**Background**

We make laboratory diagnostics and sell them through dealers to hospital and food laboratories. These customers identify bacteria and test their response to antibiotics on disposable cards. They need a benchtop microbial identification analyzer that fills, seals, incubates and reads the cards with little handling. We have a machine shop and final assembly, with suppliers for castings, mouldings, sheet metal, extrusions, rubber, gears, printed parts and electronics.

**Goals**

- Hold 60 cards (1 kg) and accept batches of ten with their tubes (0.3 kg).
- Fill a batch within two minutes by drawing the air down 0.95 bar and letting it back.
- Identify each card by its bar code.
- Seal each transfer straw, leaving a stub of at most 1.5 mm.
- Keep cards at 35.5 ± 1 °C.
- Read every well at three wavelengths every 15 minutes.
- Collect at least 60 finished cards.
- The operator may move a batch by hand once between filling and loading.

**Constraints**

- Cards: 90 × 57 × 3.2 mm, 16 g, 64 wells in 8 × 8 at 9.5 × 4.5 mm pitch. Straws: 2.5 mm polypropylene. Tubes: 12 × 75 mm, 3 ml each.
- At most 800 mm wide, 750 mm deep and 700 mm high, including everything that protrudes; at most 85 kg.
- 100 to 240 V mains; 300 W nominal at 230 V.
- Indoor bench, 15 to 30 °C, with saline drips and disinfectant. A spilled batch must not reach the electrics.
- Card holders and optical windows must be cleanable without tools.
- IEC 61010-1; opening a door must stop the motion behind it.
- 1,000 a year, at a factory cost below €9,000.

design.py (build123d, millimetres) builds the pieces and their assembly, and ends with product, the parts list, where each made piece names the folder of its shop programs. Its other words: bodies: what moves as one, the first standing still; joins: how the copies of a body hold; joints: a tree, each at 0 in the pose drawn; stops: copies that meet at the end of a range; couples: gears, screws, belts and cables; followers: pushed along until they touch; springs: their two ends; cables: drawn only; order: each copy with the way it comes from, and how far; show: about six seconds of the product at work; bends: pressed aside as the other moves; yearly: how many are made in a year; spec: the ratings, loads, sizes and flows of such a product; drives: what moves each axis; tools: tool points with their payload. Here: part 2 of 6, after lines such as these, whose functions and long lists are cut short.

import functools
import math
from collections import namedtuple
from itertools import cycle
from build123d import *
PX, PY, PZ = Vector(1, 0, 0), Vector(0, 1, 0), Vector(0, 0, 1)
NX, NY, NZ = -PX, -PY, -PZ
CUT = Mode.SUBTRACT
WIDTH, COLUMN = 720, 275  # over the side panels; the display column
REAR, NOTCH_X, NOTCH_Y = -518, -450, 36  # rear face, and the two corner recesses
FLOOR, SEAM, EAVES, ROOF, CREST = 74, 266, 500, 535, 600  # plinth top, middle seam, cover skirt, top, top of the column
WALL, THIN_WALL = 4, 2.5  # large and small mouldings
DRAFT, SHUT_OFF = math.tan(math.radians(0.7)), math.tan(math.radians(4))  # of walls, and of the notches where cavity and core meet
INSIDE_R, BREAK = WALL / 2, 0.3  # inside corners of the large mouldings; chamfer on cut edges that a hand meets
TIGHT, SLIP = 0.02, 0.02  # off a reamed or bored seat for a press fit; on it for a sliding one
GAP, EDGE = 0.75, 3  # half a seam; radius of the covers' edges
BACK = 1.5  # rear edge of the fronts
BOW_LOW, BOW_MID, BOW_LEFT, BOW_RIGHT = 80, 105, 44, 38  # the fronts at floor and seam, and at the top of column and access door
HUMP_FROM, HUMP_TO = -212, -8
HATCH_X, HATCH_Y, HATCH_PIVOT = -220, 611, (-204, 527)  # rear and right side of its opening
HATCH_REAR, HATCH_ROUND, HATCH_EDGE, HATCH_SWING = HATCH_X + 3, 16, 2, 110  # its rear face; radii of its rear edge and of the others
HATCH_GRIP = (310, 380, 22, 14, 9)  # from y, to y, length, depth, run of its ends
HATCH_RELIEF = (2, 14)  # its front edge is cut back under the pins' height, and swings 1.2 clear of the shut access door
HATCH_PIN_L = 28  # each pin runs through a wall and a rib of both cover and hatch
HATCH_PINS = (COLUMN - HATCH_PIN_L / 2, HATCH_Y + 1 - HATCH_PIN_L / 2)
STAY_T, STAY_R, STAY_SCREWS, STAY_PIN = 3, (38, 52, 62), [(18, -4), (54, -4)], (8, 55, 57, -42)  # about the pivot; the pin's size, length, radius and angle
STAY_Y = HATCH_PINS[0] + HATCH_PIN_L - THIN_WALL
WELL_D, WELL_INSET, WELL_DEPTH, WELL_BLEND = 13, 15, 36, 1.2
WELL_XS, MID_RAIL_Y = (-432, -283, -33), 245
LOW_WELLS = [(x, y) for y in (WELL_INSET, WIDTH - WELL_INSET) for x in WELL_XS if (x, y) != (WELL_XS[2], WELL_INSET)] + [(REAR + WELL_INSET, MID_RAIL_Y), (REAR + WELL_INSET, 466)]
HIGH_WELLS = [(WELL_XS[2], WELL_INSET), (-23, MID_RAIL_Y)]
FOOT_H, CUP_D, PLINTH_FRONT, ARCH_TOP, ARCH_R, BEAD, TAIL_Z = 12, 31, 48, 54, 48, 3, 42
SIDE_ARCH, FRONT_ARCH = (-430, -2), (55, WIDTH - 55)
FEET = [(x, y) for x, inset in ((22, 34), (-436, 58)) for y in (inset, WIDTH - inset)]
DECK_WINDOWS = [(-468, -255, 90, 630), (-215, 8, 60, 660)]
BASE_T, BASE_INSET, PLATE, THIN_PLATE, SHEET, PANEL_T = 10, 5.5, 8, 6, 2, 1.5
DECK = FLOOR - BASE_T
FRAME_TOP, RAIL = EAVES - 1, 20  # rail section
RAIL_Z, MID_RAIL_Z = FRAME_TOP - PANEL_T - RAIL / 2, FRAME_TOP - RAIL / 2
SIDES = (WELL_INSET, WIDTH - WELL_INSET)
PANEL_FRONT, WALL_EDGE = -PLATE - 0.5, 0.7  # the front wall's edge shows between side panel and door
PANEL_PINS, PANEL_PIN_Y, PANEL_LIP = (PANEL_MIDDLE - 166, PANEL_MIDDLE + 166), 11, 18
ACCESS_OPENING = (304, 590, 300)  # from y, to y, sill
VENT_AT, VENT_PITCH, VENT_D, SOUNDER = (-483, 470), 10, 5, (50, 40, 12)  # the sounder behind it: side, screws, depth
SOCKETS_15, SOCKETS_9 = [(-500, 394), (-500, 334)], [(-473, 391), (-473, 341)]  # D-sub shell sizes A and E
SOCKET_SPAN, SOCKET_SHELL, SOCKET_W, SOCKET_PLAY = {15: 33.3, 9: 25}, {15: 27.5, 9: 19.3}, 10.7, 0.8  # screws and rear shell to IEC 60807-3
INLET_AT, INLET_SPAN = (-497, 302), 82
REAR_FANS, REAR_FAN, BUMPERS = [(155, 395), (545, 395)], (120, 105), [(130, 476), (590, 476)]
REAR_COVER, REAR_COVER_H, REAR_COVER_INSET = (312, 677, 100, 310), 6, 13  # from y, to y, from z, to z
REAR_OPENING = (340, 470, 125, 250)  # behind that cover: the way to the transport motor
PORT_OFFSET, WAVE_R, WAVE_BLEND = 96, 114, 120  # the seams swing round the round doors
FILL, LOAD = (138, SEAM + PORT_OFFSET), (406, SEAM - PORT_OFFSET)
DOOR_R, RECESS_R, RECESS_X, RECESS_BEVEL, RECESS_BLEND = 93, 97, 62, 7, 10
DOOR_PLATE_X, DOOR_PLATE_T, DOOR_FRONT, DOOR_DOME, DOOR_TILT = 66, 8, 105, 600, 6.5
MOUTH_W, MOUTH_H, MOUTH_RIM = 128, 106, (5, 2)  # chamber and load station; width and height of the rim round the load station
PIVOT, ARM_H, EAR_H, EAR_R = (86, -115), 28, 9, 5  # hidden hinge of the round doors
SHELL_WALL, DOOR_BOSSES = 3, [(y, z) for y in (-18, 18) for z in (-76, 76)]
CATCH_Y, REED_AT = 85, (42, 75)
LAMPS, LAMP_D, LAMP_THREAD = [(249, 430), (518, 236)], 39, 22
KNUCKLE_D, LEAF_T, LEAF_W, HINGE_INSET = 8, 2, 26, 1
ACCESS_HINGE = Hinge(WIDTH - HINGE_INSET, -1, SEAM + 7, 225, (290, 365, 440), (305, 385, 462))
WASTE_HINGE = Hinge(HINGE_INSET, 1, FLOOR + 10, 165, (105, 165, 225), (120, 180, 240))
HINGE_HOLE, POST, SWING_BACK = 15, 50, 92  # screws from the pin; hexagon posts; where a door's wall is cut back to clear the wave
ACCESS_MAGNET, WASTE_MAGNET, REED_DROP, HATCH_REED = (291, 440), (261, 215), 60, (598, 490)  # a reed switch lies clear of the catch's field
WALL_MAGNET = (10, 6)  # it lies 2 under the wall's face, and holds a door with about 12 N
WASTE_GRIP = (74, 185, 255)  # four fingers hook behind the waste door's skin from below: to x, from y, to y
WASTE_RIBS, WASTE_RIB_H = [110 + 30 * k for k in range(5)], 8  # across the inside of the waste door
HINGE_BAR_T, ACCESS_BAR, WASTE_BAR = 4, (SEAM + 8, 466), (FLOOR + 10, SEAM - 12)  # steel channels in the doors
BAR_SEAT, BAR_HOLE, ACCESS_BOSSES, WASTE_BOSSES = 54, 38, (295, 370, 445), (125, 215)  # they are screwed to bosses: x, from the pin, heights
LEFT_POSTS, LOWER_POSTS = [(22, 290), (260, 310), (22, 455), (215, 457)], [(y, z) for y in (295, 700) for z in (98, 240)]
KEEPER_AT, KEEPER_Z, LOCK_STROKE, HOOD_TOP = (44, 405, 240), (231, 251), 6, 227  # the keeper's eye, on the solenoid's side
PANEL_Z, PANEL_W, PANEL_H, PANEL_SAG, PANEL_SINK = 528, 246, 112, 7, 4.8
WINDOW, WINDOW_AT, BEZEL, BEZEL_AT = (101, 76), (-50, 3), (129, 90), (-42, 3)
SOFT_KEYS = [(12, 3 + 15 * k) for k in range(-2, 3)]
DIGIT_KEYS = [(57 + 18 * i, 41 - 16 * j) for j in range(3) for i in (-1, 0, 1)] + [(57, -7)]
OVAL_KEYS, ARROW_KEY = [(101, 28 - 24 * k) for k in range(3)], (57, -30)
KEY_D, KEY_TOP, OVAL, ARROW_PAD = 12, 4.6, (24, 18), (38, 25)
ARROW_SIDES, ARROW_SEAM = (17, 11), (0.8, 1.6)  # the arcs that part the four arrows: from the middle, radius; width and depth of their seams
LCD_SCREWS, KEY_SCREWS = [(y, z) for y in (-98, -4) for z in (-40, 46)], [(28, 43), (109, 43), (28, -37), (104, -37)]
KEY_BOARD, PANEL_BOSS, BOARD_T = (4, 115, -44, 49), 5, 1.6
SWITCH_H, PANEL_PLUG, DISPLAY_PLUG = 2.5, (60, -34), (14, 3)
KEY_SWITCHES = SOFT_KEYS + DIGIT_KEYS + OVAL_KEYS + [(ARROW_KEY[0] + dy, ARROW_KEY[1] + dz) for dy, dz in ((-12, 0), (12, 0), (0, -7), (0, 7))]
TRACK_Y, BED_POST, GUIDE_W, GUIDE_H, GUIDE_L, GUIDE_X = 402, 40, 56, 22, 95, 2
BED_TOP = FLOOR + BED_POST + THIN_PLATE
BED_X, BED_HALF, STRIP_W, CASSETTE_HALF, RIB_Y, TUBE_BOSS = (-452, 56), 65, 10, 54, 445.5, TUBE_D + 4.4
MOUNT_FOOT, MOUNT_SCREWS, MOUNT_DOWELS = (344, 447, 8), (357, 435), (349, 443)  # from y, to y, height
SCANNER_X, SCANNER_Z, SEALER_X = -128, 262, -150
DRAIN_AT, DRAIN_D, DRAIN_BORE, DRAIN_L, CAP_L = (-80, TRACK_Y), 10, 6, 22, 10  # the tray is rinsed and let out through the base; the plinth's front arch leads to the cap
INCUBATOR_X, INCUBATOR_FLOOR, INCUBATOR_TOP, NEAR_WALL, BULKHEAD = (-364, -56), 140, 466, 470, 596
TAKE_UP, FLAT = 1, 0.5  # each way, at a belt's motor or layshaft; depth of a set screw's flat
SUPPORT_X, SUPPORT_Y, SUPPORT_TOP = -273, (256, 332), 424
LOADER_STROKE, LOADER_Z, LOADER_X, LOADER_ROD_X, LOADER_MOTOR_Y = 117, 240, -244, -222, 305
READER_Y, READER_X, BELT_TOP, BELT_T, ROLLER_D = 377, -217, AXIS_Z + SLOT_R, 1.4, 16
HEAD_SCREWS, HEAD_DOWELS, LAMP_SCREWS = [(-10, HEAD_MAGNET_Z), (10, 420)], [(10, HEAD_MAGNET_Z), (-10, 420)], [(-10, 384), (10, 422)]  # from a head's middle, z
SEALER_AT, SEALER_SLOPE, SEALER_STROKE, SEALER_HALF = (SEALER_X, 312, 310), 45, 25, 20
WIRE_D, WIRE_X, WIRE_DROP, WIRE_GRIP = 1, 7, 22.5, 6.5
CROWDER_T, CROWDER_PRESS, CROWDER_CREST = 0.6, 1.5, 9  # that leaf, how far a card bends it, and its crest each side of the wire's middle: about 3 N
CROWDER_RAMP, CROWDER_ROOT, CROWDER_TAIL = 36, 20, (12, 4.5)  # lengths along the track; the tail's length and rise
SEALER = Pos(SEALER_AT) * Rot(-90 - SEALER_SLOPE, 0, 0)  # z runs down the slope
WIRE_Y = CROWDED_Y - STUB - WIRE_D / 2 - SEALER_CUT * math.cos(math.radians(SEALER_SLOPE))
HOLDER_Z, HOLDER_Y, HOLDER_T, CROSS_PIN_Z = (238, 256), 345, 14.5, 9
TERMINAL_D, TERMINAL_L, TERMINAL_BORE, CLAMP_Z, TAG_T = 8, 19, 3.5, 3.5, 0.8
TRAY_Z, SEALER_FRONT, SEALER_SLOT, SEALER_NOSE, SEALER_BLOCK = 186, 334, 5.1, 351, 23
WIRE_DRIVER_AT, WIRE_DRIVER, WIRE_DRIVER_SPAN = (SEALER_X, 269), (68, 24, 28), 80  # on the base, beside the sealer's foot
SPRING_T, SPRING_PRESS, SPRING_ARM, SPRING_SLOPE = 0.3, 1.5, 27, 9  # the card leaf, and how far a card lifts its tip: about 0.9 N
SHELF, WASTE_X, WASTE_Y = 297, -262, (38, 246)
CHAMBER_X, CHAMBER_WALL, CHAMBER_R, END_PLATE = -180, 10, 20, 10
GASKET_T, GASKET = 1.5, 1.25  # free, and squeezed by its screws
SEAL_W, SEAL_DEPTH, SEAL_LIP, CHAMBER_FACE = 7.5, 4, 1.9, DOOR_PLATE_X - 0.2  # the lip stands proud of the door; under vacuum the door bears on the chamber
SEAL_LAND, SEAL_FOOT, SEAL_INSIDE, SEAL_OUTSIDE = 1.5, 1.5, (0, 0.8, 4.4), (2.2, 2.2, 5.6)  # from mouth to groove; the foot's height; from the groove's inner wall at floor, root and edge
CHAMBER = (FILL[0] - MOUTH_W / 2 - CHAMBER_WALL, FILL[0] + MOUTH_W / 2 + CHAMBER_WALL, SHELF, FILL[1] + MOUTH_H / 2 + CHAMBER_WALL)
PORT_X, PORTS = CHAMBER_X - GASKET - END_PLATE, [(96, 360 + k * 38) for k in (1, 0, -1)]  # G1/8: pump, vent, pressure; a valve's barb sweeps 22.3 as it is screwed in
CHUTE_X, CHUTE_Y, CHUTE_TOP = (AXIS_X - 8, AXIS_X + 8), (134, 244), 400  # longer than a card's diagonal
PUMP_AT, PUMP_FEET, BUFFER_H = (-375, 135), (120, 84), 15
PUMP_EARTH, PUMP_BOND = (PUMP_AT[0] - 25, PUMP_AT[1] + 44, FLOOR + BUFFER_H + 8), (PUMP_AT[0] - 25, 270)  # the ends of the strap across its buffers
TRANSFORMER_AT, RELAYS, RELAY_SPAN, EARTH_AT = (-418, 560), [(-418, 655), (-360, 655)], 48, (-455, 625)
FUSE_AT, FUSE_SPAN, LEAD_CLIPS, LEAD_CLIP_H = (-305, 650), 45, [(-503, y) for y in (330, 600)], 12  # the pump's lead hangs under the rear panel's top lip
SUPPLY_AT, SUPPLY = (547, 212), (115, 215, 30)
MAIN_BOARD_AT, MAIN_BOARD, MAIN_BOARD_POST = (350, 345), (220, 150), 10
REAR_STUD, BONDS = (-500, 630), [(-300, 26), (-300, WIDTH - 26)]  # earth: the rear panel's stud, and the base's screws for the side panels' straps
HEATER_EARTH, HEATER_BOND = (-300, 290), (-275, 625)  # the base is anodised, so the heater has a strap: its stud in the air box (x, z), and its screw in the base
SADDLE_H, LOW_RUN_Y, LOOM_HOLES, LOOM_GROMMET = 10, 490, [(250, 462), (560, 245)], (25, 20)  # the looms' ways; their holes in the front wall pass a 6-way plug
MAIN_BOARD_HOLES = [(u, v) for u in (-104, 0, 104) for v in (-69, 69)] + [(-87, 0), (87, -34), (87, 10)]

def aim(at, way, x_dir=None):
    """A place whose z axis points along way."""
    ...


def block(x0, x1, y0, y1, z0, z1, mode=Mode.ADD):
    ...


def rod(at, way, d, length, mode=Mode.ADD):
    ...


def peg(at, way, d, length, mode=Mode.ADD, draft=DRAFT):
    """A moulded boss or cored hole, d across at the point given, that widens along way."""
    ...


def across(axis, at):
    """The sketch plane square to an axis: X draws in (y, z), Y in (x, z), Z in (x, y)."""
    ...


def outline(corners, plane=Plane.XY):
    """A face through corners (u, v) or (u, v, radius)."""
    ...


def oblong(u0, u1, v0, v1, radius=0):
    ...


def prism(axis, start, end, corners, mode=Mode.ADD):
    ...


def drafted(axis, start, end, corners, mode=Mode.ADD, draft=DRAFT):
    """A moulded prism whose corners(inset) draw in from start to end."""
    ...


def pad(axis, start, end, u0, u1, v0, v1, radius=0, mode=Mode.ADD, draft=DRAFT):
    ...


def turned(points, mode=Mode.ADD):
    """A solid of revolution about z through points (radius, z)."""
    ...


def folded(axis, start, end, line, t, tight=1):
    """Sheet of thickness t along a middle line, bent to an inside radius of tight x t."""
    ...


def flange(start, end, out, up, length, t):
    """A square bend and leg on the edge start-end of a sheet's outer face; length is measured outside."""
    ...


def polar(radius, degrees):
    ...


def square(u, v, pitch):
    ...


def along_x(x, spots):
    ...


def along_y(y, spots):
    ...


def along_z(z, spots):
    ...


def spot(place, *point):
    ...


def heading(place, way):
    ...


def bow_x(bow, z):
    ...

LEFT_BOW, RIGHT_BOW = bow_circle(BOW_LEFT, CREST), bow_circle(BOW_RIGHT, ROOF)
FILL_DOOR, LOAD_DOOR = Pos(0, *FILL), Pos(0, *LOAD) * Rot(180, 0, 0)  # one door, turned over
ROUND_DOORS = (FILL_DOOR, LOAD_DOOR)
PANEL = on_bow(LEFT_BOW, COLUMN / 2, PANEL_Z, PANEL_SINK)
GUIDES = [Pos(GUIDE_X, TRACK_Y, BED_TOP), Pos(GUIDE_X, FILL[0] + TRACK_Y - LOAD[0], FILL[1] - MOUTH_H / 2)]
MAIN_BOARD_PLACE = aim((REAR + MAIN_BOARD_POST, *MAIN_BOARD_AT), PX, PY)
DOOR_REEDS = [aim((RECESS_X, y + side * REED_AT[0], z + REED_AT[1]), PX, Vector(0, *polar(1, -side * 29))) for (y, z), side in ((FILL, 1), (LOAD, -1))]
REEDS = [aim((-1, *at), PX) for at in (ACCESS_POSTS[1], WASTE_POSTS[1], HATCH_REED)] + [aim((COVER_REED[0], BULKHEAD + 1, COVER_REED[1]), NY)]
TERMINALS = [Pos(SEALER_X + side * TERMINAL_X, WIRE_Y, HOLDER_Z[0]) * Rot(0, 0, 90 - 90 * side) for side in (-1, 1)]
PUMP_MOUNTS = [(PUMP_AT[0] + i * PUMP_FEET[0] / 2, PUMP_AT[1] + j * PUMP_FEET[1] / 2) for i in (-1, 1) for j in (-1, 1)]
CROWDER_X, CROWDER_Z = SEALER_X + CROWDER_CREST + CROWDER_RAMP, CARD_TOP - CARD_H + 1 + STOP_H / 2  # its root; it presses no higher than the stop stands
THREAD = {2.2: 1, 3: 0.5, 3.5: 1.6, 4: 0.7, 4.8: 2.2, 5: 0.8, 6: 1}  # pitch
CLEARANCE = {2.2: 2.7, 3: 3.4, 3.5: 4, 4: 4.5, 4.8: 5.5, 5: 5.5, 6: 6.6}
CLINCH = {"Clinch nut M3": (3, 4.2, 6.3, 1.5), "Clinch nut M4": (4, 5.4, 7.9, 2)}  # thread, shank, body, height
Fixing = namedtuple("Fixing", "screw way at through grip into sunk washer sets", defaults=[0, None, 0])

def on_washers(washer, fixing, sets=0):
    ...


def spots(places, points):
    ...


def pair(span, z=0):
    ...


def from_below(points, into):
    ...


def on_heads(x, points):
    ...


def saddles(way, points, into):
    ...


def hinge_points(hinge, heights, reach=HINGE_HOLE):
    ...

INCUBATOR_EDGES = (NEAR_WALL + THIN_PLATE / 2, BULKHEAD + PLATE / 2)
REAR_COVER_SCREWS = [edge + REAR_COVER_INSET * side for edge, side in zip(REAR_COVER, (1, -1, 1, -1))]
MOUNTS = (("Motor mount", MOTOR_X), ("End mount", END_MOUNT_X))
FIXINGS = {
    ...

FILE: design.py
    **{f"chain tray, {name}": Fixing("M3x6", PX * side, along_x(SEALER_X + side * (SEALER_HALF + PANEL_T), [(y, TRAY_Z - 11) for y in (300, 320)]), ["Sealer housing", "Chain tray"], 2 * PANEL_T, "Clinch nut M3")
       for name, side in (("rear", -1), ("front", 1))},
    **{f"shield, {name}": Fixing("M3x6", PX * side, along_x(SEALER_X + side * (SEALER_HALF + 2 * PANEL_T), [(345, z) for z in (245, 275)]), ["Sealer shield", "Sealer housing"], 2 * PANEL_T, "Clinch nut M3")
       for name, side in (("rear", -1), ("front", 1))},
    "sealer cover": Fixing("M3x6", heading(SEALER, NY), spots([SEALER], along_y(-SEALER_BLOCK - PANEL_T, [(x, -5) for x in (-8, 8)])), ["Sealer cover"], PANEL_T, "Sealer block"),
    "wire holder": Fixing("M3x20", PY, [(SEALER_X, HOLDER_Y + HOLDER_T + SPRING_T, z) for z in (HOLDER_Z[0] + 5, HOLDER_Z[1] - 5)], ["Wire holder", "Card leaf"], HOLDER_T + SPRING_T, "Sealer carriage"),
    **{f"wire clamp, {name}": Fixing("Set M3x5", PX * side, [(SEALER_X + side * (WIRE_X + WIRE_D / 2 + 5), WIRE_Y, HOLDER_Z[0] + CLAMP_Z)], [], 0, "Wire terminal") for name, side in (("rear", -1), ("front", 1))},
    "wire tags": Fixing("M3x6", PZ, spots(TERMINALS, [(0, 0, TERMINAL_L + TAG_T)]), [], TAG_T, "Wire terminal"),
    "sealer": Fixing("M4x10", PZ, along_z(FLOOR + PANEL_T, [(SEALER_X + side * 32, y) for side in (-1, 1) for y in (292, 318)]), ["Sealer housing"], PANEL_T, "Base plate"),
    "wire driver": Fixing("M4x10", PZ, spots([Pos(*WIRE_DRIVER_AT, FLOOR)], pair(WIRE_DRIVER_SPAN, 3)), ["Wire driver"], 3, "Base plate"),
    "crowding leaf": Fixing("M3x6", NY, along_y(NEAR_WALL - CROWDER_T, [(CROWDER_X + dx, CROWDER_Z) for dx in (6, CROWDER_ROOT - 6)]), ["Crowding leaf"], CROWDER_T, "Incubator wall"),
    # vacuum and waste
    "end plate": Fixing("M4x20", NX, along_x(PORT_X, [(FILL[0] + i * dy, FILL[1] + j * dz) for dy, dz in ((69, 28), (34, 58)) for i in (-1, 1) for j in (-1, 1)]), ["End plate", "End gasket"], END_PLATE + GASKET, "Vacuum chamber"),
    "chamber guide": Fixing("M4x25", NZ, spots(GUIDES[1:], pair(60, SHELF - 0.8 - GUIDES[1].position.Z)), ["Vacuum chamber"], GUIDES[1].position.Z - SHELF + 0.8, "Cassette guide"),
    "chamber": on_washers("Thick washer M4", Fixing("M4x10", NZ, along_z(SHELF - SHEET, [(x, FILL[0] + dy) for x in (-150, -45) for dy in (-43, 43)]), ["Waste housing"], SHEET, "Vacuum chamber"), sets=TAKE_UP),
    "partition": from_below([(x, WASTE_Y[1] + PLATE / 2) for x in (-195, -110, -30)], "Partition"),
    "shelf": Fixing("M4x12", PZ, along_z(SHELF, [(x, WASTE_Y[1] + PLATE / 2) for x in (-252, -100, -30)]), ["Waste housing"], SHEET, "Partition"),
    "waste housing": Fixing("M4x10", PZ, along_z(FLOOR + SHEET, [(x, WASTE_Y[0] - 13) for x in (-230, -40)]), ["Waste housing"], SHEET, "Base plate"),
    "chute back": Fixing("M3x6", PZ, along_z(SHELF + 1, [(CHUTE_X[0] - 10, y) for y in (155, 225)]), ["Chute back", "Waste housing"], 1 + SHEET, "Clinch nut M3"),
    "chute front": Fixing("M3x6", PZ, along_z(SHELF + 1, [(CHUTE_X[1] + 10, y) for y in (222, 236)]), ["Chute front", "Waste housing"], 1 + SHEET, "Clinch nut M3"),
    "waste back": Fixing("M4x10", NX, along_x(WASTE_X - SHEET, [(WASTE_Y[1] + PLATE / 2, z) for z in (130, 260)]), ["Waste back"], SHEET, "Partition"),
    "waste back, foot": Fixing("M4x10", PZ, [(WASTE_X - 13, 60, FLOOR + SHEET)], ["Waste back"], SHEET, "Base plate"),
    "pump buffers": Fixing("Buffer", PZ, along_z(FLOOR, PUMP_MOUNTS), [], 0, "Base plate"),
    "pump": Fixing("M4x8", PZ, along_z(FLOOR + BUFFER_H + 3, PUMP_MOUNTS), ["Vacuum pump"], 3, "Buffer"),
    # electrics
    "transformer": Fixing("M6x70", PZ, [(*TRANSFORMER_AT, FLOOR + 62)], ["Transformer"], 62, "Base plate"),
    "relays": Fixing("M4x10", PZ, along_z(FLOOR + 3, [(x, y + side * RELAY_SPAN / 2) for x, y in RELAYS for side in (-1, 1)]), [], 3, "Base plate"),
    "fuse holder": Fixing("M4x10", PZ, along_z(FLOOR + 3, [(FUSE_AT[0], FUSE_AT[1] + side * FUSE_SPAN / 2) for side in (-1, 1)]), ["Fuse holder"], 3, "Base plate"),
    "earth": Fixing("M4x8", PZ, along_z(FLOOR + 1.3, [EARTH_AT, *BONDS, PUMP_BOND, HEATER_BOND]), [], 1.3, "Base plate"),
    "pump earth": Fixing("M4x8", PZ, [Vector(PUMP_EARTH) + PZ * 1.3], [], 1.3, "Vacuum pump"),
    "lead clips": Fixing("Lead clip", NZ, along_z(FRAME_TOP - SHEET, LEAD_CLIPS), ["Rear panel"], SHEET, "Clinch nut M4"),
    "sounder": Fixing("M3x8", NY, along_y(NOTCH_Y, square(*VENT_AT, SOUNDER[1])), ["Rear panel"], SHEET, "Sounder"),
    "supply": Fixing("M4x6", NX, along_x(REAR, [(SUPPLY_AT[0] + dy, SUPPLY_AT[1] + dz) for dy in (-25, 25) for dz in (-75, 75)]), ["Rear panel"], SHEET, "Power supply"),
    "main board": Fixing("M3x6", PX, spots([MAIN_BOARD_PLACE], along_z(BOARD_T, MAIN_BOARD_HOLES)), [], BOARD_T, "Standoff"),
    "rear fans": Fixing("T4.8x16", NX, along_x(REAR - 4, [p for fan in REAR_FANS for p in square(*fan, REAR_FAN[1])]), ["Rear panel"], 4 + SHEET, "Rear fan"),
    "rear cover": Fixing("M4x8", NX, along_x(REAR - THIN_WALL, [corner[:2] for corner in oblong(*REAR_COVER_SCREWS)]), ["Rear cover", "Rear panel"], THIN_WALL + SHEET, "Clinch nut M4", sets=0.5),
    "bumpers": Fixing("Bumper", NX, along_x(REAR, BUMPERS), ["Rear panel"], SHEET, "Clinch nut M4"),
    "sockets": Fixing("Jack", NY, along_y(NOTCH_Y - 1, [(x, z + side * SOCKET_SPAN[ways] / 2) for ways, group in ((15, SOCKETS_15), (9, SOCKETS_9)) for x, z in group for side in (-1, 1)]), ["Rear panel"], 1 + SHEET, "Nut M3"),
    "inlet": Fixing("M3x8", PY, along_y(WIDTH - NOTCH_Y + 3, [(INLET_AT[0], INLET_AT[1] + side * INLET_SPAN / 2) for side in (-1, 1)]), ["Mains inlet", "Rear panel"], 3 + SHEET, "Clinch nut M3"),
    "base saddles": saddles(PZ, along_z(FLOOR, [(x, LOW_RUN_Y) for x in (-270, -430)]), "Base plate"),
    "bed saddles": saddles(NZ, along_z(BED_TOP - THIN_PLATE, [(x, RIB_Y) for x in (-270, -430)]), "Track bed"),
    "middle saddles": saddles(NZ, along_z(FRAME_TOP - RAIL, [(x, MID_RAIL_Y) for x in (-90, -300)]), "Middle rail"),
    "side saddles": saddles(NZ, along_z(RAIL_Z - RAIL / 2, [(x, SIDES[1]) for x in (-120, -360)]), "Side rail"),
}
STUDS = {"Post 65": (4, 8), "Post 50": (4, 6), "Post 40": (4, 8), "Saddle": (4, 6), "Lead clip": (4, 6), "Shoulder": (4, 5), "Buffer": (4, 8), "Bumper": (4, 6), "Jack": (3, 6), "Pot magnet": (4, 8)}
DOWEL_D, DIAMOND_SHANKS = 3, {10: THIN_PLATE, 16: PLATE}  # by a pin's length
Dowel = namedtuple("Dowel", "way at tight_in grip length into")  # flush through one plate; the other piece slides onto it
DOWELS = {  # the first of each pair is pressed in; the second is a diamond pin, relieved along the line between them, turned to that line and set with retaining compound
    **{name.lower(): Dowel(PZ, along_z(DECK, [(x + PLATE / 2, y) for y in MOUNT_DOWELS]), "Base plate", BASE_T, 16, name) for name, x in MOUNTS},
    **{name.lower(): Dowel(PZ, along_z(DECK, [(x, y) for x in (-355, -110)]), "Base plate", BASE_T, 16, name) for name, y in zip(("Incubator wall", "Bulkhead"), INCUBATOR_EDGES)},
    "support wall": Dowel(NY, along_y(NEAR_WALL + THIN_PLATE, [(SUPPORT_X - PLATE / 2, z) for z in (245, 410)]), "Incubator wall", THIN_PLATE, 10, "Support wall"),
    "loader mount": Dowel(PX, along_x(SUPPORT_X - PLATE, [(LOADER_MOTOR_Y + PLATE / 2, LOADER_Z + dz) for dz in (-18, 18)]), "Support wall", PLATE, 16, "Loader mount"),
    "heads": Dowel(PX, on_heads(READER_X - THIN_PLATE, HEAD_DOWELS), "Reader plate", THIN_PLATE, 10, "Optical head"),
}
Pin = namedtuple("Pin", "joint piece place")  # its x axis lies on the line of the pair
PINS = [Pin(name, f"{'Diamond pin' if k % 2 else 'Dowel'} {DOWEL_D}x{dowel.length}", aim(point, dowel.way, Vector(dowel.at[1]) - Vector(dowel.at[0])))
        for name, dowel in DOWELS.items() for k, point in enumerate(dowel.at)]


def thread_of(screw):
    """Diameter and length of a fastener's thread."""
    if screw in STUDS:
        return STUDS[screw]
    d, length = screw.split()[-1][1:].split("x")
    return float(d), float(length)


def tapped_holes(name, place=Location()):
    """(mouth, direction, diameter, depth) of each thread that a machine screw needs in this piece, in its own coordinates."""
    own = place.inverse()
    for fixing in FIXINGS.values():
        if fixing.into == name and not fixing.screw.startswith(("T2", "T3", "T4")):
            d, length = thread_of(fixing.screw)
            for point in fixing.at:
                yield spot(own, Vector(point) - fixing.way * fixing.grip), heading(own, -fixing.way), d, length - fixing.grip + (0.5 if fixing.screw.startswith("Set") else 1.6 * THREAD[d])


def screw_holes(piece, name, *places):
    """Cuts the clearance holes, counterbores, threads and dowel holes of this piece; a hole that would leave only a skin goes through."""
    tools, room = [], piece.part.bounding_box()
    for place in places or [Location()]:
        own = place.inverse()
        for fixing in FIXINGS.values():
            if name in fixing.through:
                d, down = thread_of(fixing.screw)[0], heading(own, -fixing.way)
                hole = CLINCH[fixing.into][1] if fixing.into in CLINCH and name == fixing.through[-1] else d + 2 * fixing.sets if fixing.sets else CLEARANCE[d]
                for head in (spot(own, point) for point in fixing.at):
                    tools.append(Solid.make_cylinder(hole / 2, fixing.grip + 0.6, Plane(head - down * 0.3, z_dir=down)))
                    if fixing.sunk:
                        tools.append(Solid.make_cylinder({3: 6.5, 3.5: 8}[d] / 2, fixing.sunk + 0.1, Plane(head, z_dir=-down)))
                    if fixing.screw.startswith("Flat"):  # ISO 10642
                        tools.append(Solid.make_cone(1.12 * d, d / 2, 0.62 * d, Plane(head, z_dir=down)))
        for mouth, down, d, depth in tapped_holes(name, place):
            if room.overlaps(Solid.make_sphere(1, Plane(mouth + down)).bounding_box()):
                blind = depth < 5 * d and piece.part.is_inside(mouth + down * (depth + 2 * THREAD[d] + 0.3 * d + 0.8))
                tools.append(Solid.make_cylinder(d / 2, depth + 0.1 + (0 if blind or depth % 1 == 0.5 else d), Plane(mouth - down * 0.1, z_dir=down)))
        for dowel in DOWELS.values():
            way, depth = heading(own, dowel.way), dowel.length - dowel.grip + 2
            for end, fit in zip((spot(own, point) for point in dowel.at), cycle((-TIGHT, SLIP))):
                if name == dowel.tight_in:
                    tools.append(Solid.make_cylinder((DOWEL_D + fit) / 2, dowel.grip, Plane(end, z_dir=way)))
                if name == dowel.into:
                    blind = piece.part.is_inside(end + way * (dowel.grip + depth + DOWEL_D))
                    tools.append(Solid.make_cylinder((DOWEL_D + SLIP) / 2, depth + (0 if blind else DOWEL_D), Plane(end + way * dowel.grip, z_dir=way)))
    add([tool for tool in tools if room.overlaps(tool.bounding_box())], mode=CUT)


# ================================================================ covers
def seam_line(y0, y1, z, shift, wave):
    """A level edge shifted up by shift, that swings round the door centred at wave."""
    if not wave:
        return [Edge.make_line((y0, z + shift), (y1, z + shift))]
    y, centre = wave
    way = math.copysign(1, z - centre)
    radius, reach = WAVE_R + way * shift, WAVE_R + WAVE_BLEND
    angle = math.acos((PORT_OFFSET + WAVE_BLEND) / reach)
    feet = [Vector(y + side * reach * math.sin(angle), z + shift) for side in (-1, 1)]
    knees = [Vector(y + side * radius * math.sin(angle), centre + way * radius * math.cos(angle)) for side in (-1, 1)]
    return [Edge.make_line((y0, z + shift), feet[0]), Edge.make_tangent_arc(feet[0], PX, knees[0]), Edge.make_three_point_arc(knees[0], (y, centre + way * radius), knees[1]),
            Edge.make_tangent_arc(feet[1], NX, knees[1]), Edge.make_line(feet[1], (y1, z + shift))]


Front = namedtuple("Front", "bow y0 y1 z0 z1 low_wave top_wave")
LEFT_FASCIA = Front(LEFT_BOW, -GAP, COLUMN + GAP, SEAM, CREST + GAP, FILL, None)
WASTE_DOOR = Front(LEFT_BOW, -GAP, COLUMN + GAP, FLOOR, SEAM, None, FILL)
ACCESS_DOOR = Front(RIGHT_BOW, COLUMN + GAP, WIDTH + GAP, SEAM, ROOF + GAP, LOAD, None)
LOWER_FASCIA = Front(RIGHT_BOW, COLUMN + GAP, WIDTH + GAP, FLOOR, SEAM, LOAD, LOAD)


def front_body(front, depth=0, door=None):
    """A bowed front as a solid, or the room that lies depth under its skin; door: the centre of its round recess."""
    start, end = BACK - bool(depth), BOW_MID + 5
    with BuildPart() as body:
        sections = []
        for x in (start, end):
            inset = GAP + depth + (x - BACK) * DRAFT
            y0, y1 = front.y0 + inset, front.y1 - inset
            sides = [Edge.make_line((y, front.z0 + inset), (y, front.z1 - inset)) for y in (y0, y1)]
            sections.append(across("X", x) * Face(Wire(seam_line(y0, y1, front.z0, inset, front.low_wave) + seam_line(y0, y1, front.z1, -inset, front.top_wave) + sides)))
        loft(sections, ruled=True)
        with Locations(aim((front.bow[0], WIDTH / 2, front.bow[1]), PY, NX)):
            Cylinder(front.bow[2] - depth, 2 * WIDTH, mode=Mode.INTERSECT)
        if depth in (0, WALL):
            face = body.faces().sort_by(SortBy.AREA).filter_by(GeomType.CYLINDER)[-1]
            corners = [e for e in body.edges() if abs((e % 0.5).X) > 0.99 and min(abs(e.center().Y - front.y0), abs(e.center().Y - front.y1)) < 2 * WALL]
            fillet(face.edges() + corners, INSIDE_R if depth else EDGE)
        if door:
            peg((RECESS_X - depth, *door), PX, 2 * (RECESS_R + depth), 60, CUT)
            rim = [e for e in body.edges(Select.LAST) if e.bounding_box().min.X > RECESS_X + 1]
            chamfer(rim, RECESS_BEVEL - 0.75 * depth)
            if not depth:
                fillet([e for e in body.edges(Select.LAST) if all(math.dist(tuple(e @ t)[1:], door) > RECESS_R + RECESS_BEVEL - 2 for t in (0, 0.5, 1))], RECESS_BLEND)
                fillet([e for e in body.edges() if abs(e.center().X - RECESS_X) < 0.01 and e.length > math.pi * RECESS_R], INSIDE_R)
    return body.part


def post_boss(front, y, z, start):
    """A cored boss with the seat of an M4 heat-set insert."""
    skin = bow_x(front.bow, z)
    peg((start, y, z), PX, 10, skin - WALL / 2 - start, draft=0.009)
    rod((start, y, z), PX, 5, 8, CUT)
    depth = skin - WALL - 1 - start
    peg((start + depth, y, z), NX, 4.7 - 2 * 0.009 * depth, depth, CUT, 0.009)

def wall_notches(front):
    """Where the walls of a front are cut back, as (x, y0, y1, z0, z1): for the hinge, for the swing past the wave, for the fingers, for the plinth."""
    hinge = {ACCESS_DOOR: ACCESS_HINGE, WASTE_DOOR: WASTE_HINGE}.get(front)
    notches = [(KNUCKLE_D + 0.5, hinge.y - 8, hinge.y + 8, hinge.z - 1, hinge.z + hinge.length + 1)] if hinge else []
    return notches + {ACCESS_DOOR: [(SWING_BACK, LOAD[0] - 100, LOAD[0] + 10, SEAM - 10, SEAM + 30)],
                      WASTE_DOOR: [(SWING_BACK, FILL[0] - 10, FILL[0] + 100, SEAM - 30, SEAM + 10), (*WASTE_GRIP, FLOOR - 10, FLOOR + 10)],
                      LOWER_FASCIA: [(PLINTH_FRONT + BEAD + 1, LOAD[0] - 92, LOAD[0] + 92, FLOOR - 30, FLOOR + 12)]}.get(front, [])


def notch(start, end, y0, y1, z0, z1, mode=Mode.ADD):
    """A tooth of the core, with these sizes at its tip; its flanks lean, and shut on the cavity."""
    pad("X", end, start, y0, y1, z0, z1, mode=mode, draft=-SHUT_OFF)


def front_shell(front, door=None):
    add(front_body(front, 0, door))
    add(front_body(front, WALL, door), mode=CUT)
    for room in wall_notches(front):
        notch(0, *room, CUT)


def arm_slot(door, side):
    """The slot for the hinge arm, in floor and wall of a round recess."""
    y = sorted(door[0] + side * dy for dy in (-104.5, -72))
    return (RECESS_X - WALL - 1, PIVOT[0] + 2, *y, door[1] - ARM_H / 2 - 1, door[1] + ARM_H / 2 + 1)


def panel_face(inset, at=(0, 0, 0)):
    """The outline of the control panel in its own plane."""
    w, h = PANEL_W / 2 - inset, PANEL_H / 2 - inset
    with BuildSketch() as sketch:
        with BuildLine():
            Polyline((-w, PANEL_SAG - h), (-w, h), (w, h), (w, PANEL_SAG - h))
            ThreePointArc((w, PANEL_SAG - h), (0, -h), (-w, PANEL_SAG - h))
        make_face()
        fillet(sketch.vertices(), max(3 - inset, 2))
    return Pos(at) * sketch.face()


def panel_pocket(inset, depth, length, draft=DRAFT):
    """A prism along x on the panel's outline, from depth under the panel's seat."""
    return Solid.make_loft([(Pos(dx, 0, 0) * PANEL * panel_face(inset - abs(dx) * draft, (0, 0, -depth))).outer_wire() for dx in (0, length)], ruled=True)


def panel_window():
    return Pos(-6, 0, 0) * panel_pocket(5.2, 0, 12, SHUT_OFF)


def make_left_fascia():
    with BuildPart() as fascia:
        front_shell(LEFT_FASCIA, FILL)
        add(panel_pocket(-4.5, 3, 7) & front_body(LEFT_FASCIA, WALL / 2))
        add(panel_pocket(-1, 0, 12), mode=CUT)
        add(panel_window(), mode=CUT)
        prism("X", RECESS_X - WALL - 1, RECESS_X + 1, oblong(CHAMBER[0] - 1, CHAMBER[1] + 1, CHAMBER[2] - 1, CHAMBER[3] + 1, CHAMBER_R + 1), CUT)
        notch(*arm_slot(FILL, 1), CUT)
        rod((BOW_LOW, *LAMPS[0]), PX, LAMP_THREAD + 2, 30, CUT)
        rod(DOOR_REEDS[0].position, NX, 5, WALL, CUT)
        for y, z in LEFT_POSTS:
            post_boss(LEFT_FASCIA, y, z, POST)
        screw_holes(fascia, "Left fascia")
    return fascia.part


def make_lower_fascia():
    wide, high = MOUTH_RIM
    with BuildPart() as fascia:
        front_shell(LOWER_FASCIA, LOAD)
        pad("X", RECESS_X, RECESS_X + high, *centred(LOAD, (MOUTH_W + 2 * wide, MOUTH_H + 2 * wide)), 4 + wide)
        prism("X", RECESS_X - WALL - 1, RECESS_X + high, oblong(*centred(LOAD, (MOUTH_W, MOUTH_H)), 4), CUT)
        prism("X", RECESS_X - WALL - 1, RECESS_X + 1, oblong(KEEPER_AT[1] - 19, KEEPER_AT[1] + 2, KEEPER_Z[0] - 2, KEEPER_Z[1] + 2, 2), CUT)
        notch(*arm_slot(LOAD, -1), CUT)
        rod((BOW_LOW, *LAMPS[1]), PX, LAMP_THREAD + 2, 30, CUT)
        rod(DOOR_REEDS[1].position, NX, 5, WALL, CUT)
        for y, z in LOWER_POSTS:
            post_boss(LOWER_FASCIA, y, z, POST)
        screw_holes(fascia, "Lower fascia")
    return fascia.part


def make_access_door():
    with BuildPart() as door:
        front_shell(ACCESS_DOOR)
        for x, y, z in FIXINGS["access posts"].at:
            post_boss(ACCESS_DOOR, y, z, x)
        for _, y, z in FIXINGS["access bar"].at:
            post_boss(ACCESS_DOOR, y, z, BAR_SEAT)
    return door.part


def make_waste_door():
    with BuildPart() as ribs:
        for z in WASTE_RIBS:
            skin = bow_x(WASTE_DOOR.bow, z)
            pad("X", skin, skin - WALL - WASTE_RIB_H, 0, COLUMN, z - THIN_WALL / 2, z + THIN_WALL / 2)
        add(front_body(WASTE_DOOR, WALL / 2), mode=Mode.INTERSECT)
    with BuildPart() as door:
        front_shell(WASTE_DOOR)
        add(ribs.part)
        for x, y, z in FIXINGS["waste posts"].at:
            post_boss(WASTE_DOOR, y, z, x)
        for _, y, z in FIXINGS["waste bar"].at:
            post_boss(WASTE_DOOR, y, z, BAR_SEAT)
    return door.part


def cabinet_plan(inset, front, radius=0):
    """The corners of the cabinet's plan with its two rear recesses; the last two are the front's."""
    outer, inner = ((max(radius - inset, 0.8),), (max(inset, 0.8),)) if radius else ((), ())
    left = [(NOTCH_X + inset, inset, *outer), (NOTCH_X + inset, NOTCH_Y + inset, *inner), (REAR + inset, NOTCH_Y + inset, *outer)]
    return left + [(x, WIDTH - y, *r) for x, y, *r in left[::-1]] + [(front - inset, WIDTH - inset, *outer), (front - inset, inset, *outer)]


def cover_body(depth=0):
    """The top cover as a solid, or the room that lies depth under its skin."""
    rise, run = CREST - ROOF, HUMP_TO - HUMP_FROM
    radius, start = (run**2 + rise**2) / (4 * rise), EAVES - bool(depth)
    angle = math.asin(run / 2 / radius)
    knee = (HUMP_FROM + (radius + depth) * math.sin(angle), ROOF + radius - (radius + depth) * math.cos(angle))

    def plan(e):
        e += depth
        corners, rear = cabinet_plan(e, 0), HATCH_X - e
        return corners[:-1] + [(-e, HATCH_Y + 1 + e), (rear, HATCH_Y + 1 + e), (rear, COLUMN - e), (-e, COLUMN - e)] + corners[-1:]

    with BuildPart() as height:
        block(REAR - 5, 5, -5, WIDTH + 5, start - 1, ROOF - depth)
        with BuildSketch() as hump:
            with BuildLine():
                TangentArc((HUMP_FROM, ROOF - depth), knee, tangent=(1, 0))
                TangentArc((HUMP_TO, CREST - depth), knee, tangent=(-1, 0))
                Polyline((HUMP_TO, CREST - depth), (5, CREST - depth), (5, EAVES), (HUMP_FROM, EAVES), (HUMP_FROM, ROOF - depth))
            make_face()
        extrude(across("Y", -5) * hump.face(), COLUMN + 50, dir=PY)
    with BuildPart() as body:
        drafted("Z", start, CREST + 1, plan)
        add(height.part, mode=Mode.INTERSECT)
        if depth in (0, WALL):
            skin = [f for f in body.faces() if f.normal_at().Z > 0.5]
            rim = [e for f in skin for e in f.edges() if sum(e.is_same(other) for g in skin for other in g.edges()) == 1]
            fillet(rim + [e for e in body.edges() if abs((e % 0.5).Z) > 0.99], INSIDE_R if depth else 2)
    return body.part


def wells():
    """Place of each screw well's floor."""
    return along_z(FRAME_TOP, LOW_WELLS) + along_z(CREST - WELL_DEPTH, HIGH_WELLS)


def pivot_rib(y, x0, x1, depth, within):
    """A rib under the roof, from y on; it has its nominal thickness at the height of the stay's screws."""
    fine = 0.009
    grow = (ROOF - HATCH_PIVOT[1] - STAY_SCREWS[0][1]) * fine
    with BuildPart(mode=Mode.PRIVATE) as rib:
        pad("Z", ROOF, ROOF - depth, HATCH_PIVOT[0] + x0, HATCH_PIVOT[0] + x1, y - grow, y + THIN_WALL + grow, draft=fine)
        add(within, mode=Mode.INTERSECT)
    return rib.part


def make_top_cover(drilled=True):
    with BuildPart() as cover:
        add(cover_body())
        add(cover_body(WALL), mode=CUT)
        for x, y, z in wells():
            peg((x, y, z), PZ, WELL_D + 4, WELL_DEPTH - 3.5)
            peg((x, y, z + WALL), PZ, WELL_D - 0.8, WELL_DEPTH, CUT)
            fillet(cover.edges(Select.LAST).filter_by(lambda e: e.center().Z > z + WELL_DEPTH - WALL), WELL_BLEND)
        for y in (HATCH_PINS[0], HATCH_PINS[1] + HATCH_PIN_L - THIN_WALL):
            add(pivot_rib(y, -10, 10, 16, cover_body(WALL / 2)))
        for y in HATCH_PINS if drilled else ():
            rod((HATCH_PIVOT[0], y - 1, HATCH_PIVOT[1]), PY, 3.9, HATCH_PIN_L + 2, CUT)
        screw_holes(cover, "Top cover")
    return cover.part


def hatch_body(depth=0):
    """The hatch as a solid, or the room that lies depth under its skin; its rear edge rolls down into the opening."""
    y0, y1, length, sunk, run = HATCH_GRIP
    with BuildPart() as body:
        pad("Z", FRAME_TOP - bool(depth), ROOF - depth, HATCH_REAR + depth, -depth, COLUMN + 0.8 + depth, HATCH_Y - depth)
        fillet(body.edges().group_by(Axis.Z)[-1].sort_by(Axis.X)[0], HATCH_ROUND - depth)
        if depth in (0, WALL):
            faces = body.faces()
            rim = [e for face in (faces.sort_by(Axis.Y)[0], faces.sort_by(Axis.Y)[-1], faces.sort_by(Axis.X)[-1]) for e in face.edges()]
            fillet([e for e in rim if e.center().Z > FRAME_TOP + 1], INSIDE_R if depth else HATCH_EDGE)
        ends = [(drop, drop * run / sunk - depth * math.hypot(run, sunk) / sunk) for drop in (-1, sunk + depth)]
        loft([outline(oblong(0.05 * drop - length - depth, 10, y0 + inset, y1 - inset, 3 + depth), across("Z", ROOF - drop)) for drop, inset in ends], ruled=True, mode=CUT)
        if depth in (0, WALL):  # the recess's floor outside, and its root inside
            level = ROOF - (depth or sunk)
            fillet([e for e in body.edges(Select.LAST).filter_by_position(Axis.Z, level - 0.01, level + 0.01) if e.center().X < -length / 3 and y0 - WALL < e.center().Y < y1 + WALL], INSIDE_R)
    return body.part


def hatch_relief(beyond):
    """The wedge (x, z) that is cut from the hatch's lower front edge."""
    run, rise = HATCH_RELIEF
    return [(-run, FRAME_TOP), (beyond, FRAME_TOP), (beyond, FRAME_TOP + rise), (-rise * DRAFT, FRAME_TOP + rise)]


def make_hatch(drilled=True):
    rear = HATCH_REAR - HATCH_PIVOT[0]
    with BuildPart() as hatch:
        add(hatch_body())
        add(hatch_body(WALL), mode=CUT)
        prism("Y", COLUMN, HATCH_Y, hatch_relief(1), CUT)
        add(pivot_rib(STAY_Y, rear, STAY_SCREWS[1][0] + 8, 20, hatch_body(WALL / 2)))
        add(pivot_rib(HATCH_PINS[1], rear, 10, 16, hatch_body(WALL / 2)))
        if drilled:
            for y in HATCH_PINS:
                rod((HATCH_PIVOT[0], y - 1, HATCH_PIVOT[1]), PY, 4.2, HATCH_PIN_L + 2, CUT)
            screw_holes(hatch, "Hatch")
    return hatch.part


def make_hatch_stay():
    (inner, outer, hook), (pin, _, reach, angle), low, high = STAY_R, STAY_PIN, -10, 1
    face = angle - HATCH_SWING - math.degrees(math.asin(pin / 2 / reach))
    near, far = [(math.sqrt(radius**2 - low**2), low) for radius in (inner, outer)]
    start, end = STAY_SCREWS[0][0] - 7, STAY_SCREWS[1][0] + 7
    with BuildSketch() as quadrant:  # its hook meets a pin in the middle rail, and holds the hatch open past upright
        with BuildLine():
            Polyline(near, (start, low), (start, high), (end, high), (end, low), far)
            ThreePointArc(far, polar(outer, -90), polar(outer, face))
            Polyline(polar(outer, face), polar(hook, face), polar(hook, face - 12), polar(inner, face - 12))
            ThreePointArc(polar(inner, face - 12), polar(inner, -90), near)
        make_face()
        fillet(quadrant.vertices(), 1)
    with BuildPart() as stay:
        extrude(across("Y", STAY_Y) * (Pos(*HATCH_PIVOT) * quadrant.face()), STAY_T, dir=NY)
        screw_holes(stay, "Hatch stay")
    return stay.part


def rear_cover_body(depth=0):
    """The rear cover as a solid, or the room that lies depth under its skin; each screw lies in a dimple."""
    y0, y1, z0, z1 = REAR_COVER
    with BuildPart() as body:
        pad("X", REAR, REAR - REAR_COVER_H + depth, y0 + depth, y1 - depth, z0 + depth, z1 - depth, 6 - depth, draft=2 * DRAFT)
        fillet(body.edges().group_by(Axis.X)[0], THIN_WALL / 2 if depth else 2)
        for _, y, z in FIXINGS["rear cover"].at:
            peg((REAR - THIN_WALL + depth, y, z), NX, 9 + 2 * depth, REAR_COVER_H, CUT, 2 * DRAFT)
    return body.part


def make_rear_cover():
    with BuildPart() as cover:
        add(rear_cover_body())
        add(rear_cover_body(THIN_WALL), mode=CUT)
        screw_holes(cover, "Rear cover")
    return cover.part


def arch(span, grow=0):
    (a, b), top = span, ARCH_TOP + grow
    return [(a - 4 - grow, 0), (a + 12 - 0.75 * grow, top, ARCH_R * 0.75 + grow), (b - 12 + 0.75 * grow, top, ARCH_R * 0.75 + grow), (b + 4 + grow, 0)]


def plinth_openings(mode):
    """The arches at the sides and the front, and the raised tail."""
    for start in (-50, WIDTH - 10):
        prism("Y", start, start + 60, arch(SIDE_ARCH), mode)
    prism("X", PLINTH_FRONT - 8, PLINTH_FRONT + 50, arch(FRONT_ARCH), mode)
    with BuildPart() as tail:
        prism("Y", -50, WIDTH + 50, [(REAR - 50, 0), (NOTCH_X - 5, 0), (NOTCH_X - 7, TAIL_Z), (REAR - 50, TAIL_Z)])
    add(tail.part, mode=mode)


def make_plinth():
    with BuildPart() as beads:
        prism("Y", -10, WIDTH + 10, arch(SIDE_ARCH, 5))
        prism("X", PLINTH_FRONT - 4, PLINTH_FRONT + 10, arch(FRONT_ARCH, 5))
        drafted("Z", FOOT_H, FLOOR, lambda e: oblong(NOTCH_X + 5, PLINTH_FRONT + BEAD - e, e - BEAD, WIDTH + BEAD - e), Mode.INTERSECT)
    with BuildPart() as room:
        drafted("Z", FOOT_H - 1, DECK - WALL, lambda e: cabinet_plan(WALL + e, PLINTH_FRONT))
        fillet(room.edges() - room.edges().group_by(Axis.Z)[0], INSIDE_R)
    with BuildPart() as seat:  # the base plate lies in it
        drafted("Z", FLOOR + 1, DECK, lambda e: cabinet_plan(WALL + 0.6 + e, PLINTH_FRONT, 8))
        fillet(seat.edges().group_by(Axis.Z)[0], 0.7)
    with BuildPart() as cup:  # a foot, blended into the deck
        under = DECK - WALL
        r = CUP_D / 2 + (under - FOOT_H) * DRAFT
        turned([(0, FOOT_H), (CUP_D / 2, FOOT_H), (r, under, INSIDE_R), (r + WALL * 0.75, under), (r + WALL * 0.75, DECK - 1), (0, DECK - 1)])
    with BuildPart() as plinth:
        drafted("Z", FOOT_H, FLOOR, lambda e: cabinet_plan(e, PLINTH_FRONT, 5))
        add(beads.part)
        add([room.part, seat.part], mode=CUT)
        plinth_openings(CUT)
        for x, y in FEET:
            add(Pos(x, y) * cup.part)
            peg((x, y, FOOT_H + WALL), PZ, CUP_D - 2 * WALL, DECK, CUT)
            fillet(plinth.edges(Select.LAST).sort_by(Axis.Z)[0], INSIDE_R)
        for window in DECK_WINDOWS:
            prism("Z", DECK - WALL - 1, DECK + 1, oblong(*window, 8), CUT)
        rod(FIXINGS["front wall"].at[0], NZ, 10, WALL + 1, CUT)
        screw_holes(plinth, "Plinth")
    return plinth.part


def door_body(depth=0):
    """A round door as a solid: a tilted dome with a lens-shaped grip."""
    start, tilt = DOOR_PLATE_X + DOOR_PLATE_T - bool(depth), math.radians(DOOR_TILT)
    centre = Vector(DOOR_FRONT - DOOR_DOME * math.cos(tilt), 0, -DOOR_DOME * math.sin(tilt))
    with BuildPart() as grip:
        peg((start + 70, 0, 0), NX, 2 * (DOOR_R - 2 - depth - 70 * DRAFT), 68 + 2 * bool(depth) - 1)
        peg((start + 70, 200, 0), NX, 2 * (143 - depth), 70, Mode.INTERSECT)
        with Locations(aim((45, 45, -6), PZ, NX)):
            Sphere(89 - depth, mode=Mode.INTERSECT)
    with BuildPart() as body:
        peg((start + 50, 0, 0), NX, 2 * (DOOR_R - depth - 50 * DRAFT), 50)
        with Locations(aim(centre, PZ, NX)):
            Sphere(DOOR_DOME - depth, mode=Mode.INTERSECT)
        fillet(body.faces().filter_by(GeomType.SPHERE)[0].edges(), 1.5)
        add(grip.part)
        arcs = body.edges().filter_by(lambda e: e.length > DOOR_R and e.center().Y > DOOR_R / 2).sort_by(Axis.X)
        if depth != SHELL_WALL / 2:  # the grip's two ridges, and outside the root where the fingers lie
            fillet(arcs[-2:] + ([] if depth else arcs[:2].sort_by(Axis.Y)[:1]), SHELL_WALL / 2)
    return body.part


def make_door_shell():
    with BuildPart() as shell:
        add(door_body())
        add(door_body(SHELL_WALL), mode=CUT)
        for y, z in DOOR_BOSSES:
            length = DOOR_FRONT - DOOR_PLATE_X - DOOR_PLATE_T - 6.6 - z * math.tan(math.radians(DOOR_TILT))
            peg((DOOR_PLATE_X + DOOR_PLATE_T, y, z), PX, 7, length)
            peg((DOOR_PLATE_X + DOOR_PLATE_T + length - 2, y, z), NX, 2.9 - 2 * 0.009 * (length - 2), length - 2, CUT, 0.009)
    return shell.part


def seal_line(grow):
    return oblong(*centred((0, 0), [size + 2 * (SEAL_LAND + grow) for size in (MOUTH_W, MOUTH_H)]), 12 + grow)


def make_door_plate():
    with BuildPart() as plate:
        rod((DOOR_PLATE_X, 0, 0), PX, 2 * DOOR_R - 1, DOOR_PLATE_T)
        extrude(outline(seal_line(SEAL_W), across("X", DOOR_PLATE_X)) - outline(seal_line(0), across("X", DOOR_PLATE_X)), SEAL_DEPTH, dir=PX, mode=CUT)
        for y, z in ((CATCH_Y, 0), REED_AT, (REED_AT[0], -REED_AT[1])):
            rod((DOOR_PLATE_X, y, z), PX, 8.1, 3, CUT)
        screw_holes(plate, "Door plate", *ROUND_DOORS)
    return plate.part


def seal_body(foot, knee, tip):
    """A solid within the seal's line, grown by so much at the groove's floor, at the lip's root and at its edge."""
    levels = (DOOR_PLATE_X + SEAL_DEPTH, DOOR_PLATE_X + SEAL_DEPTH - SEAL_FOOT, DOOR_PLATE_X - SEAL_LIP)
    return Solid.make_loft([outline(seal_line(grow), across("X", x)).outer_wire() for grow, x in zip((foot, knee, tip), levels)], ruled=True)


def make_door_seal():
    with BuildPart() as seal:  # the catch folds its lip by 1.7 with about 8 N, twice what door and chamber can be out of true; then the air outside presses it on
        add(seal_body(*SEAL_OUTSIDE))
        add(seal_body(*SEAL_INSIDE), mode=CUT)
    return seal.part


def make_hinge_bar(name, hinge, span):
    def middle(x):  # it lies on the door's drafted wall
        return x, hinge.y + hinge.way * (WALL - HINGE_INSET + HINGE_BAR_T / 2 + (x - BACK) * DRAFT)

    near, far = KNUCKLE_D + HINGE_BAR_T / 2, BAR_SEAT - HINGE_BAR_T / 2
    with BuildPart() as bar:  # one flange takes the hinge's leaf, the other lies on the door's bosses
        folded("Z", *span, [(far, hinge.y + hinge.way * (BAR_HOLE + 8)), middle(far), middle(near), (near, hinge.y + hinge.way * (LEAF_W + 3))], HINGE_BAR_T)
        screw_holes(bar, name)
    return bar.part


def make_access_hinge_bar():
    return make_hinge_bar("Access hinge bar", ACCESS_HINGE, ACCESS_BAR)


def make_waste_hinge_bar():
    return make_hinge_bar("Waste hinge bar", WASTE_HINGE, WASTE_BAR)


def make_hinge_arm():
    (x, y), face, back = PIVOT, DOOR_PLATE_X, DOOR_PLATE_X - 7
    with BuildPart() as arm:
        prism("Z", -ARM_H / 2, ARM_H / 2, [(x + EAR_R, y - EAR_R, 4.5), (x + EAR_R, y + EAR_R, 4.5), (x - 4, y + EAR_R, 2), (x - 7, y + 1, 2), (face - 2, y + 1, 2), (face - 2, -94), (face, -91),
                                           (face, -76.5, 1), (back, -79.5, 1), (back, y - EAR_R, 4.5)])
        rod((x, y, -ARM_H), PZ, 5.05, 2 * ARM_H, CUT)
        screw_holes(arm, "Hinge arm", FILL_DOOR)
    return arm.part


def make_hinge_clevis():
    (x, y), seat, gap = PIVOT, RECESS_X - WALL, ARM_H / 2 + 0.15
    with BuildPart() as clevis:
        prism("X", seat - PLATE, seat, [(y - 7, -gap - 12), (-78, -gap - 12, 2), (-78, -gap - 1, 2), (-92, -gap - 1, 5), (-92, gap + 1, 5), (-78, gap + 1, 2), (-78, gap + 12, 2), (y - 7, gap + 12)])
        for side in (-1, 1):
            block(seat, x + EAR_R, y - 7, y + 6, side * gap, side * (gap + EAR_H))
        rod((x, y, -ARM_H), PZ, 5 - TIGHT, 2 * ARM_H, CUT)
        screw_holes(clevis, "Hinge clevis", FILL_DOOR)
    return clevis.part


def make_lock_keeper():
    x, y, z = KEEPER_AT
    with BuildPart() as keeper:
        prism("Y", y - PLATE, y, [(x - 8, KEEPER_Z[0], 4), (DOOR_PLATE_X, KEEPER_Z[0]), (DOOR_PLATE_X, KEEPER_Z[1]), (x - 8, KEEPER_Z[1], 4)])
        rod((x, y, z), NY, 7, PLATE, CUT)
        screw_holes(keeper, "Lock keeper")
    return keeper.part


def keys(grow):
    """The outlines of all keys, grown by the play in their holes."""
    with BuildSketch() as sketch:
        with Locations(*SOFT_KEYS, *DIGIT_KEYS):
            Circle(KEY_D / 2 + grow)
        with Locations(*OVAL_KEYS):
            Ellipse(OVAL[0] / 2 + grow, OVAL[1] / 2 + grow)
        with Locations(ARROW_KEY):
            Ellipse(ARROW_PAD[0] / 2 + grow, ARROW_PAD[1] / 2 + grow)
    return sketch.sketch


def centred(at, size):
    return at[0] - size[0] / 2, at[0] + size[0] / 2, at[1] - size[1] / 2, at[1] + size[1] / 2


def make_control_panel():
    with BuildPart() as panel:
        extrude(panel_face(0), THIN_WALL, dir=PZ)
        prism("Z", THIN_WALL, THIN_WALL + 1, oblong(*centred(BEZEL_AT, BEZEL), 6))
        prism("Z", -1, 5, oblong(*centred(WINDOW_AT, WINDOW), 5), CUT)
        extrude(keys(0.3), 5, dir=PZ, mode=CUT)
        for y, z in LCD_SCREWS + KEY_SCREWS:
            peg((y, z, -PANEL_BOSS), PZ, 5.4, PANEL_BOSS)
            peg((y, z, 0.6), NZ, 1.7, PANEL_BOSS + 0.6, CUT)
    return panel.part


def arrow_seams():
    """The lines that part the arrow pad into left, right, up and down."""
    (reach, radius), wide = ARROW_SIDES, ARROW_SEAM[0]
    with BuildSketch() as sketch:
        Rectangle(2 * reach, wide)
        with GridLocations(2 * reach, 0, 2, 1):
            Circle(radius + wide / 2)
            Circle(radius - wide / 2, mode=CUT)
        Ellipse(ARROW_PAD[0] / 2 + 1, ARROW_PAD[1] / 2 + 1, mode=Mode.INTERSECT)
    return Pos(*ARROW_KEY) * sketch.sketch


def make_keymat():
    y0, y1, z0, z1 = KEY_BOARD
    with BuildPart() as mat:
        prism("Z", -PANEL_BOSS, 0, oblong(y0, y1, z0, z1, 6))
        prism("Z", -PANEL_BOSS, -1.2, oblong(y0 + 1.5, y1 - 1.5, z0 + 1.5, z1 - 1.5, 4.5), CUT)
        extrude(keys(0), KEY_TOP, dir=PZ)
        fillet(mat.edges().group_by(Axis.Z)[-1], 0.8)
        extrude(Pos(0, 0, KEY_TOP) * arrow_seams(), ARROW_SEAM[1], dir=NZ, mode=CUT)
        for y, z in KEY_SWITCHES:  # a pip over each switch
            rod((y, z, 0), NZ, 4, PANEL_BOSS - SWITCH_H - 0.3)
        for y, z in KEY_SCREWS:
            rod((y, z, -2), PZ, 5.8, 3, CUT)
    return mat.part


def bare_board(corners, holes):
    with BuildPart() as board:
        prism("Z", 0, BOARD_T, corners)
        for u, v in holes:
            rod((u, v, 0), PZ, 3.2, BOARD_T, CUT)
    return board.part


def make_key_board():
    return bare_board(oblong(*KEY_BOARD, 6), KEY_SCREWS)


# ================================================================ frame
def make_base_plate(deburred=True):
    with BuildPart() as base:
        prism("Z", DECK, FLOOR, cabinet_plan(BASE_INSET, PLINTH_FRONT, BASE_INSET + 4))
        if deburred:
            chamfer(base.edges().filter_by(Plane.XY), BREAK)
        for x in PANEL_PINS:
            for y in (PANEL_PIN_Y, WIDTH - PANEL_PIN_Y):
                rod((x, y, DECK), PZ, 4 - TIGHT, BASE_T, CUT)
        rod((*DRAIN_AT, DECK), PZ, DRAIN_D + 3, BASE_T, CUT)
        screw_holes(base, "Base plate")
    return base.part


def make_front_wall():
    (left, right), (y0, y1, sill) = (WALL_EDGE, WIDTH - WALL_EDGE), ACCESS_OPENING
    with BuildPart() as wall:
        prism("X", -PLATE, 0, [(left, FLOOR), (WASTE_Y[0], FLOOR), (WASTE_Y[0], 238, 10), (WASTE_Y[1], 238, 10), (WASTE_Y[1], FLOOR), (right, FLOOR), (right, FRAME_TOP),
                               (y1, FRAME_TOP, 3), (y1, sill, 10), (y0, sill, 10), (y0, FRAME_TOP, 3), (left, FRAME_TOP)])
        prism("X", -PLATE, 0, oblong(CHAMBER[0] - 1, CHAMBER[1] + 1, CHAMBER[2] - 5, CHAMBER[3] + 1, 10), CUT)
        prism("X", -PLATE, 0, oblong(TRACK_Y - BED_HALF - 2, LOAD[0] + MOUTH_W / 2 + 1, BED_TOP - 12, HOOD_TOP - 3, 3), CUT)
        for y, z in LOOM_HOLES:
            rod((0, y, z), NX, LOOM_GROMMET[0], PLATE, CUT)
        for y, z in (ACCESS_MAGNET, WASTE_MAGNET):
            rod((0, y, z), NX, WALL_MAGNET[0] + 0.1, PLATE, CUT)
        for place in REEDS[:3]:
            rod(place.position + PX, NX, 6, PLATE, CUT)
        for hinge in (ACCESS_HINGE, WASTE_HINGE):  # the way to the doors' screws
            for y, z in hinge_points(hinge, hinge.moving):
                rod((0, y, z), NX, 9, PLATE, CUT)
        screw_holes(wall, "Front wall")
    return wall.part


def make_rear_panel(deburred=True):
    half = SHEET / 2
    left = [(NOTCH_X + half, 2), (NOTCH_X + half, NOTCH_Y + half), (REAR + half, NOTCH_Y + half)]
    with BuildPart() as panel:
        folded("Z", FLOOR + 0.5, FRAME_TOP, left + [(x, WIDTH - y) for x, y in left[::-1]], SHEET)
        if deburred:
            ends = panel.edges().filter_by(Axis.Z).group_by(Axis.Y)
            chamfer(panel.edges().filter_by(Plane.XY) + ends[0] + ends[-1], BREAK)
        for y0, y1, z, out, length in ((60, 300, FLOOR, NZ, 47), (470, 660, FLOOR, NZ, 47), (300, 640, FRAME_TOP, PZ, 24)):
            root = z - out.Z * 2 * SHEET
            block(REAR - 1, REAR + 3, y0 - SHEET, y1 + SHEET, root, z + out.Z, CUT)
            for y in (y0 - half, y1 + half):  # bend reliefs
                block(REAR - 1, REAR + 3, y - half, y + half, root, root - out.Z * SHEET, CUT)
            flange((REAR, y0, root), (REAR, y1, root), out, PX, length, SHEET)
        with Locations(*[aim((VENT_AT[0] + (i + abs(j) / 2 - 2) * VENT_PITCH, NOTCH_Y, VENT_AT[1] + j * polar(VENT_PITCH, 60)[1]), PY) for j in range(-2, 3) for i in range(5 - abs(j))]):
            Cylinder(VENT_D / 2, 3 * SHEET, mode=CUT)
        for ways, group in ((15, SOCKETS_15), (9, SOCKETS_9)):
            for at in group:
                prism("Y", NOTCH_Y - 1, NOTCH_Y + 3, oblong(*centred(at, (SOCKET_W + SOCKET_PLAY, SOCKET_SHELL[ways] + SOCKET_PLAY)), 2), CUT)
                prism("Y", NOTCH_Y - 1, NOTCH_Y + 3, oblong(*centred(at, (CLEARANCE[3], SOCKET_SPAN[ways]))), CUT)
        prism("Y", WIDTH - NOTCH_Y - 3, WIDTH - NOTCH_Y + 1, oblong(*centred(INLET_AT, (22.5, 72)), 2), CUT)
        for y, z in REAR_FANS:
            rod((REAR, y, z), PX, REAR_FAN[0] - 4, SHEET, CUT)
        prism("X", REAR, REAR + SHEET, oblong(*REAR_OPENING, 6), CUT)
        for u, v in MAIN_BOARD_HOLES:  # clinch standoffs
            rod(spot(MAIN_BOARD_PLACE, u, v, -MAIN_BOARD_POST), PX, 4.2, SHEET, CUT)
        rod((*REAR_STUD, FLOOR), PZ, 4, SHEET, CUT)
        screw_holes(panel, "Rear panel")
    return panel.part
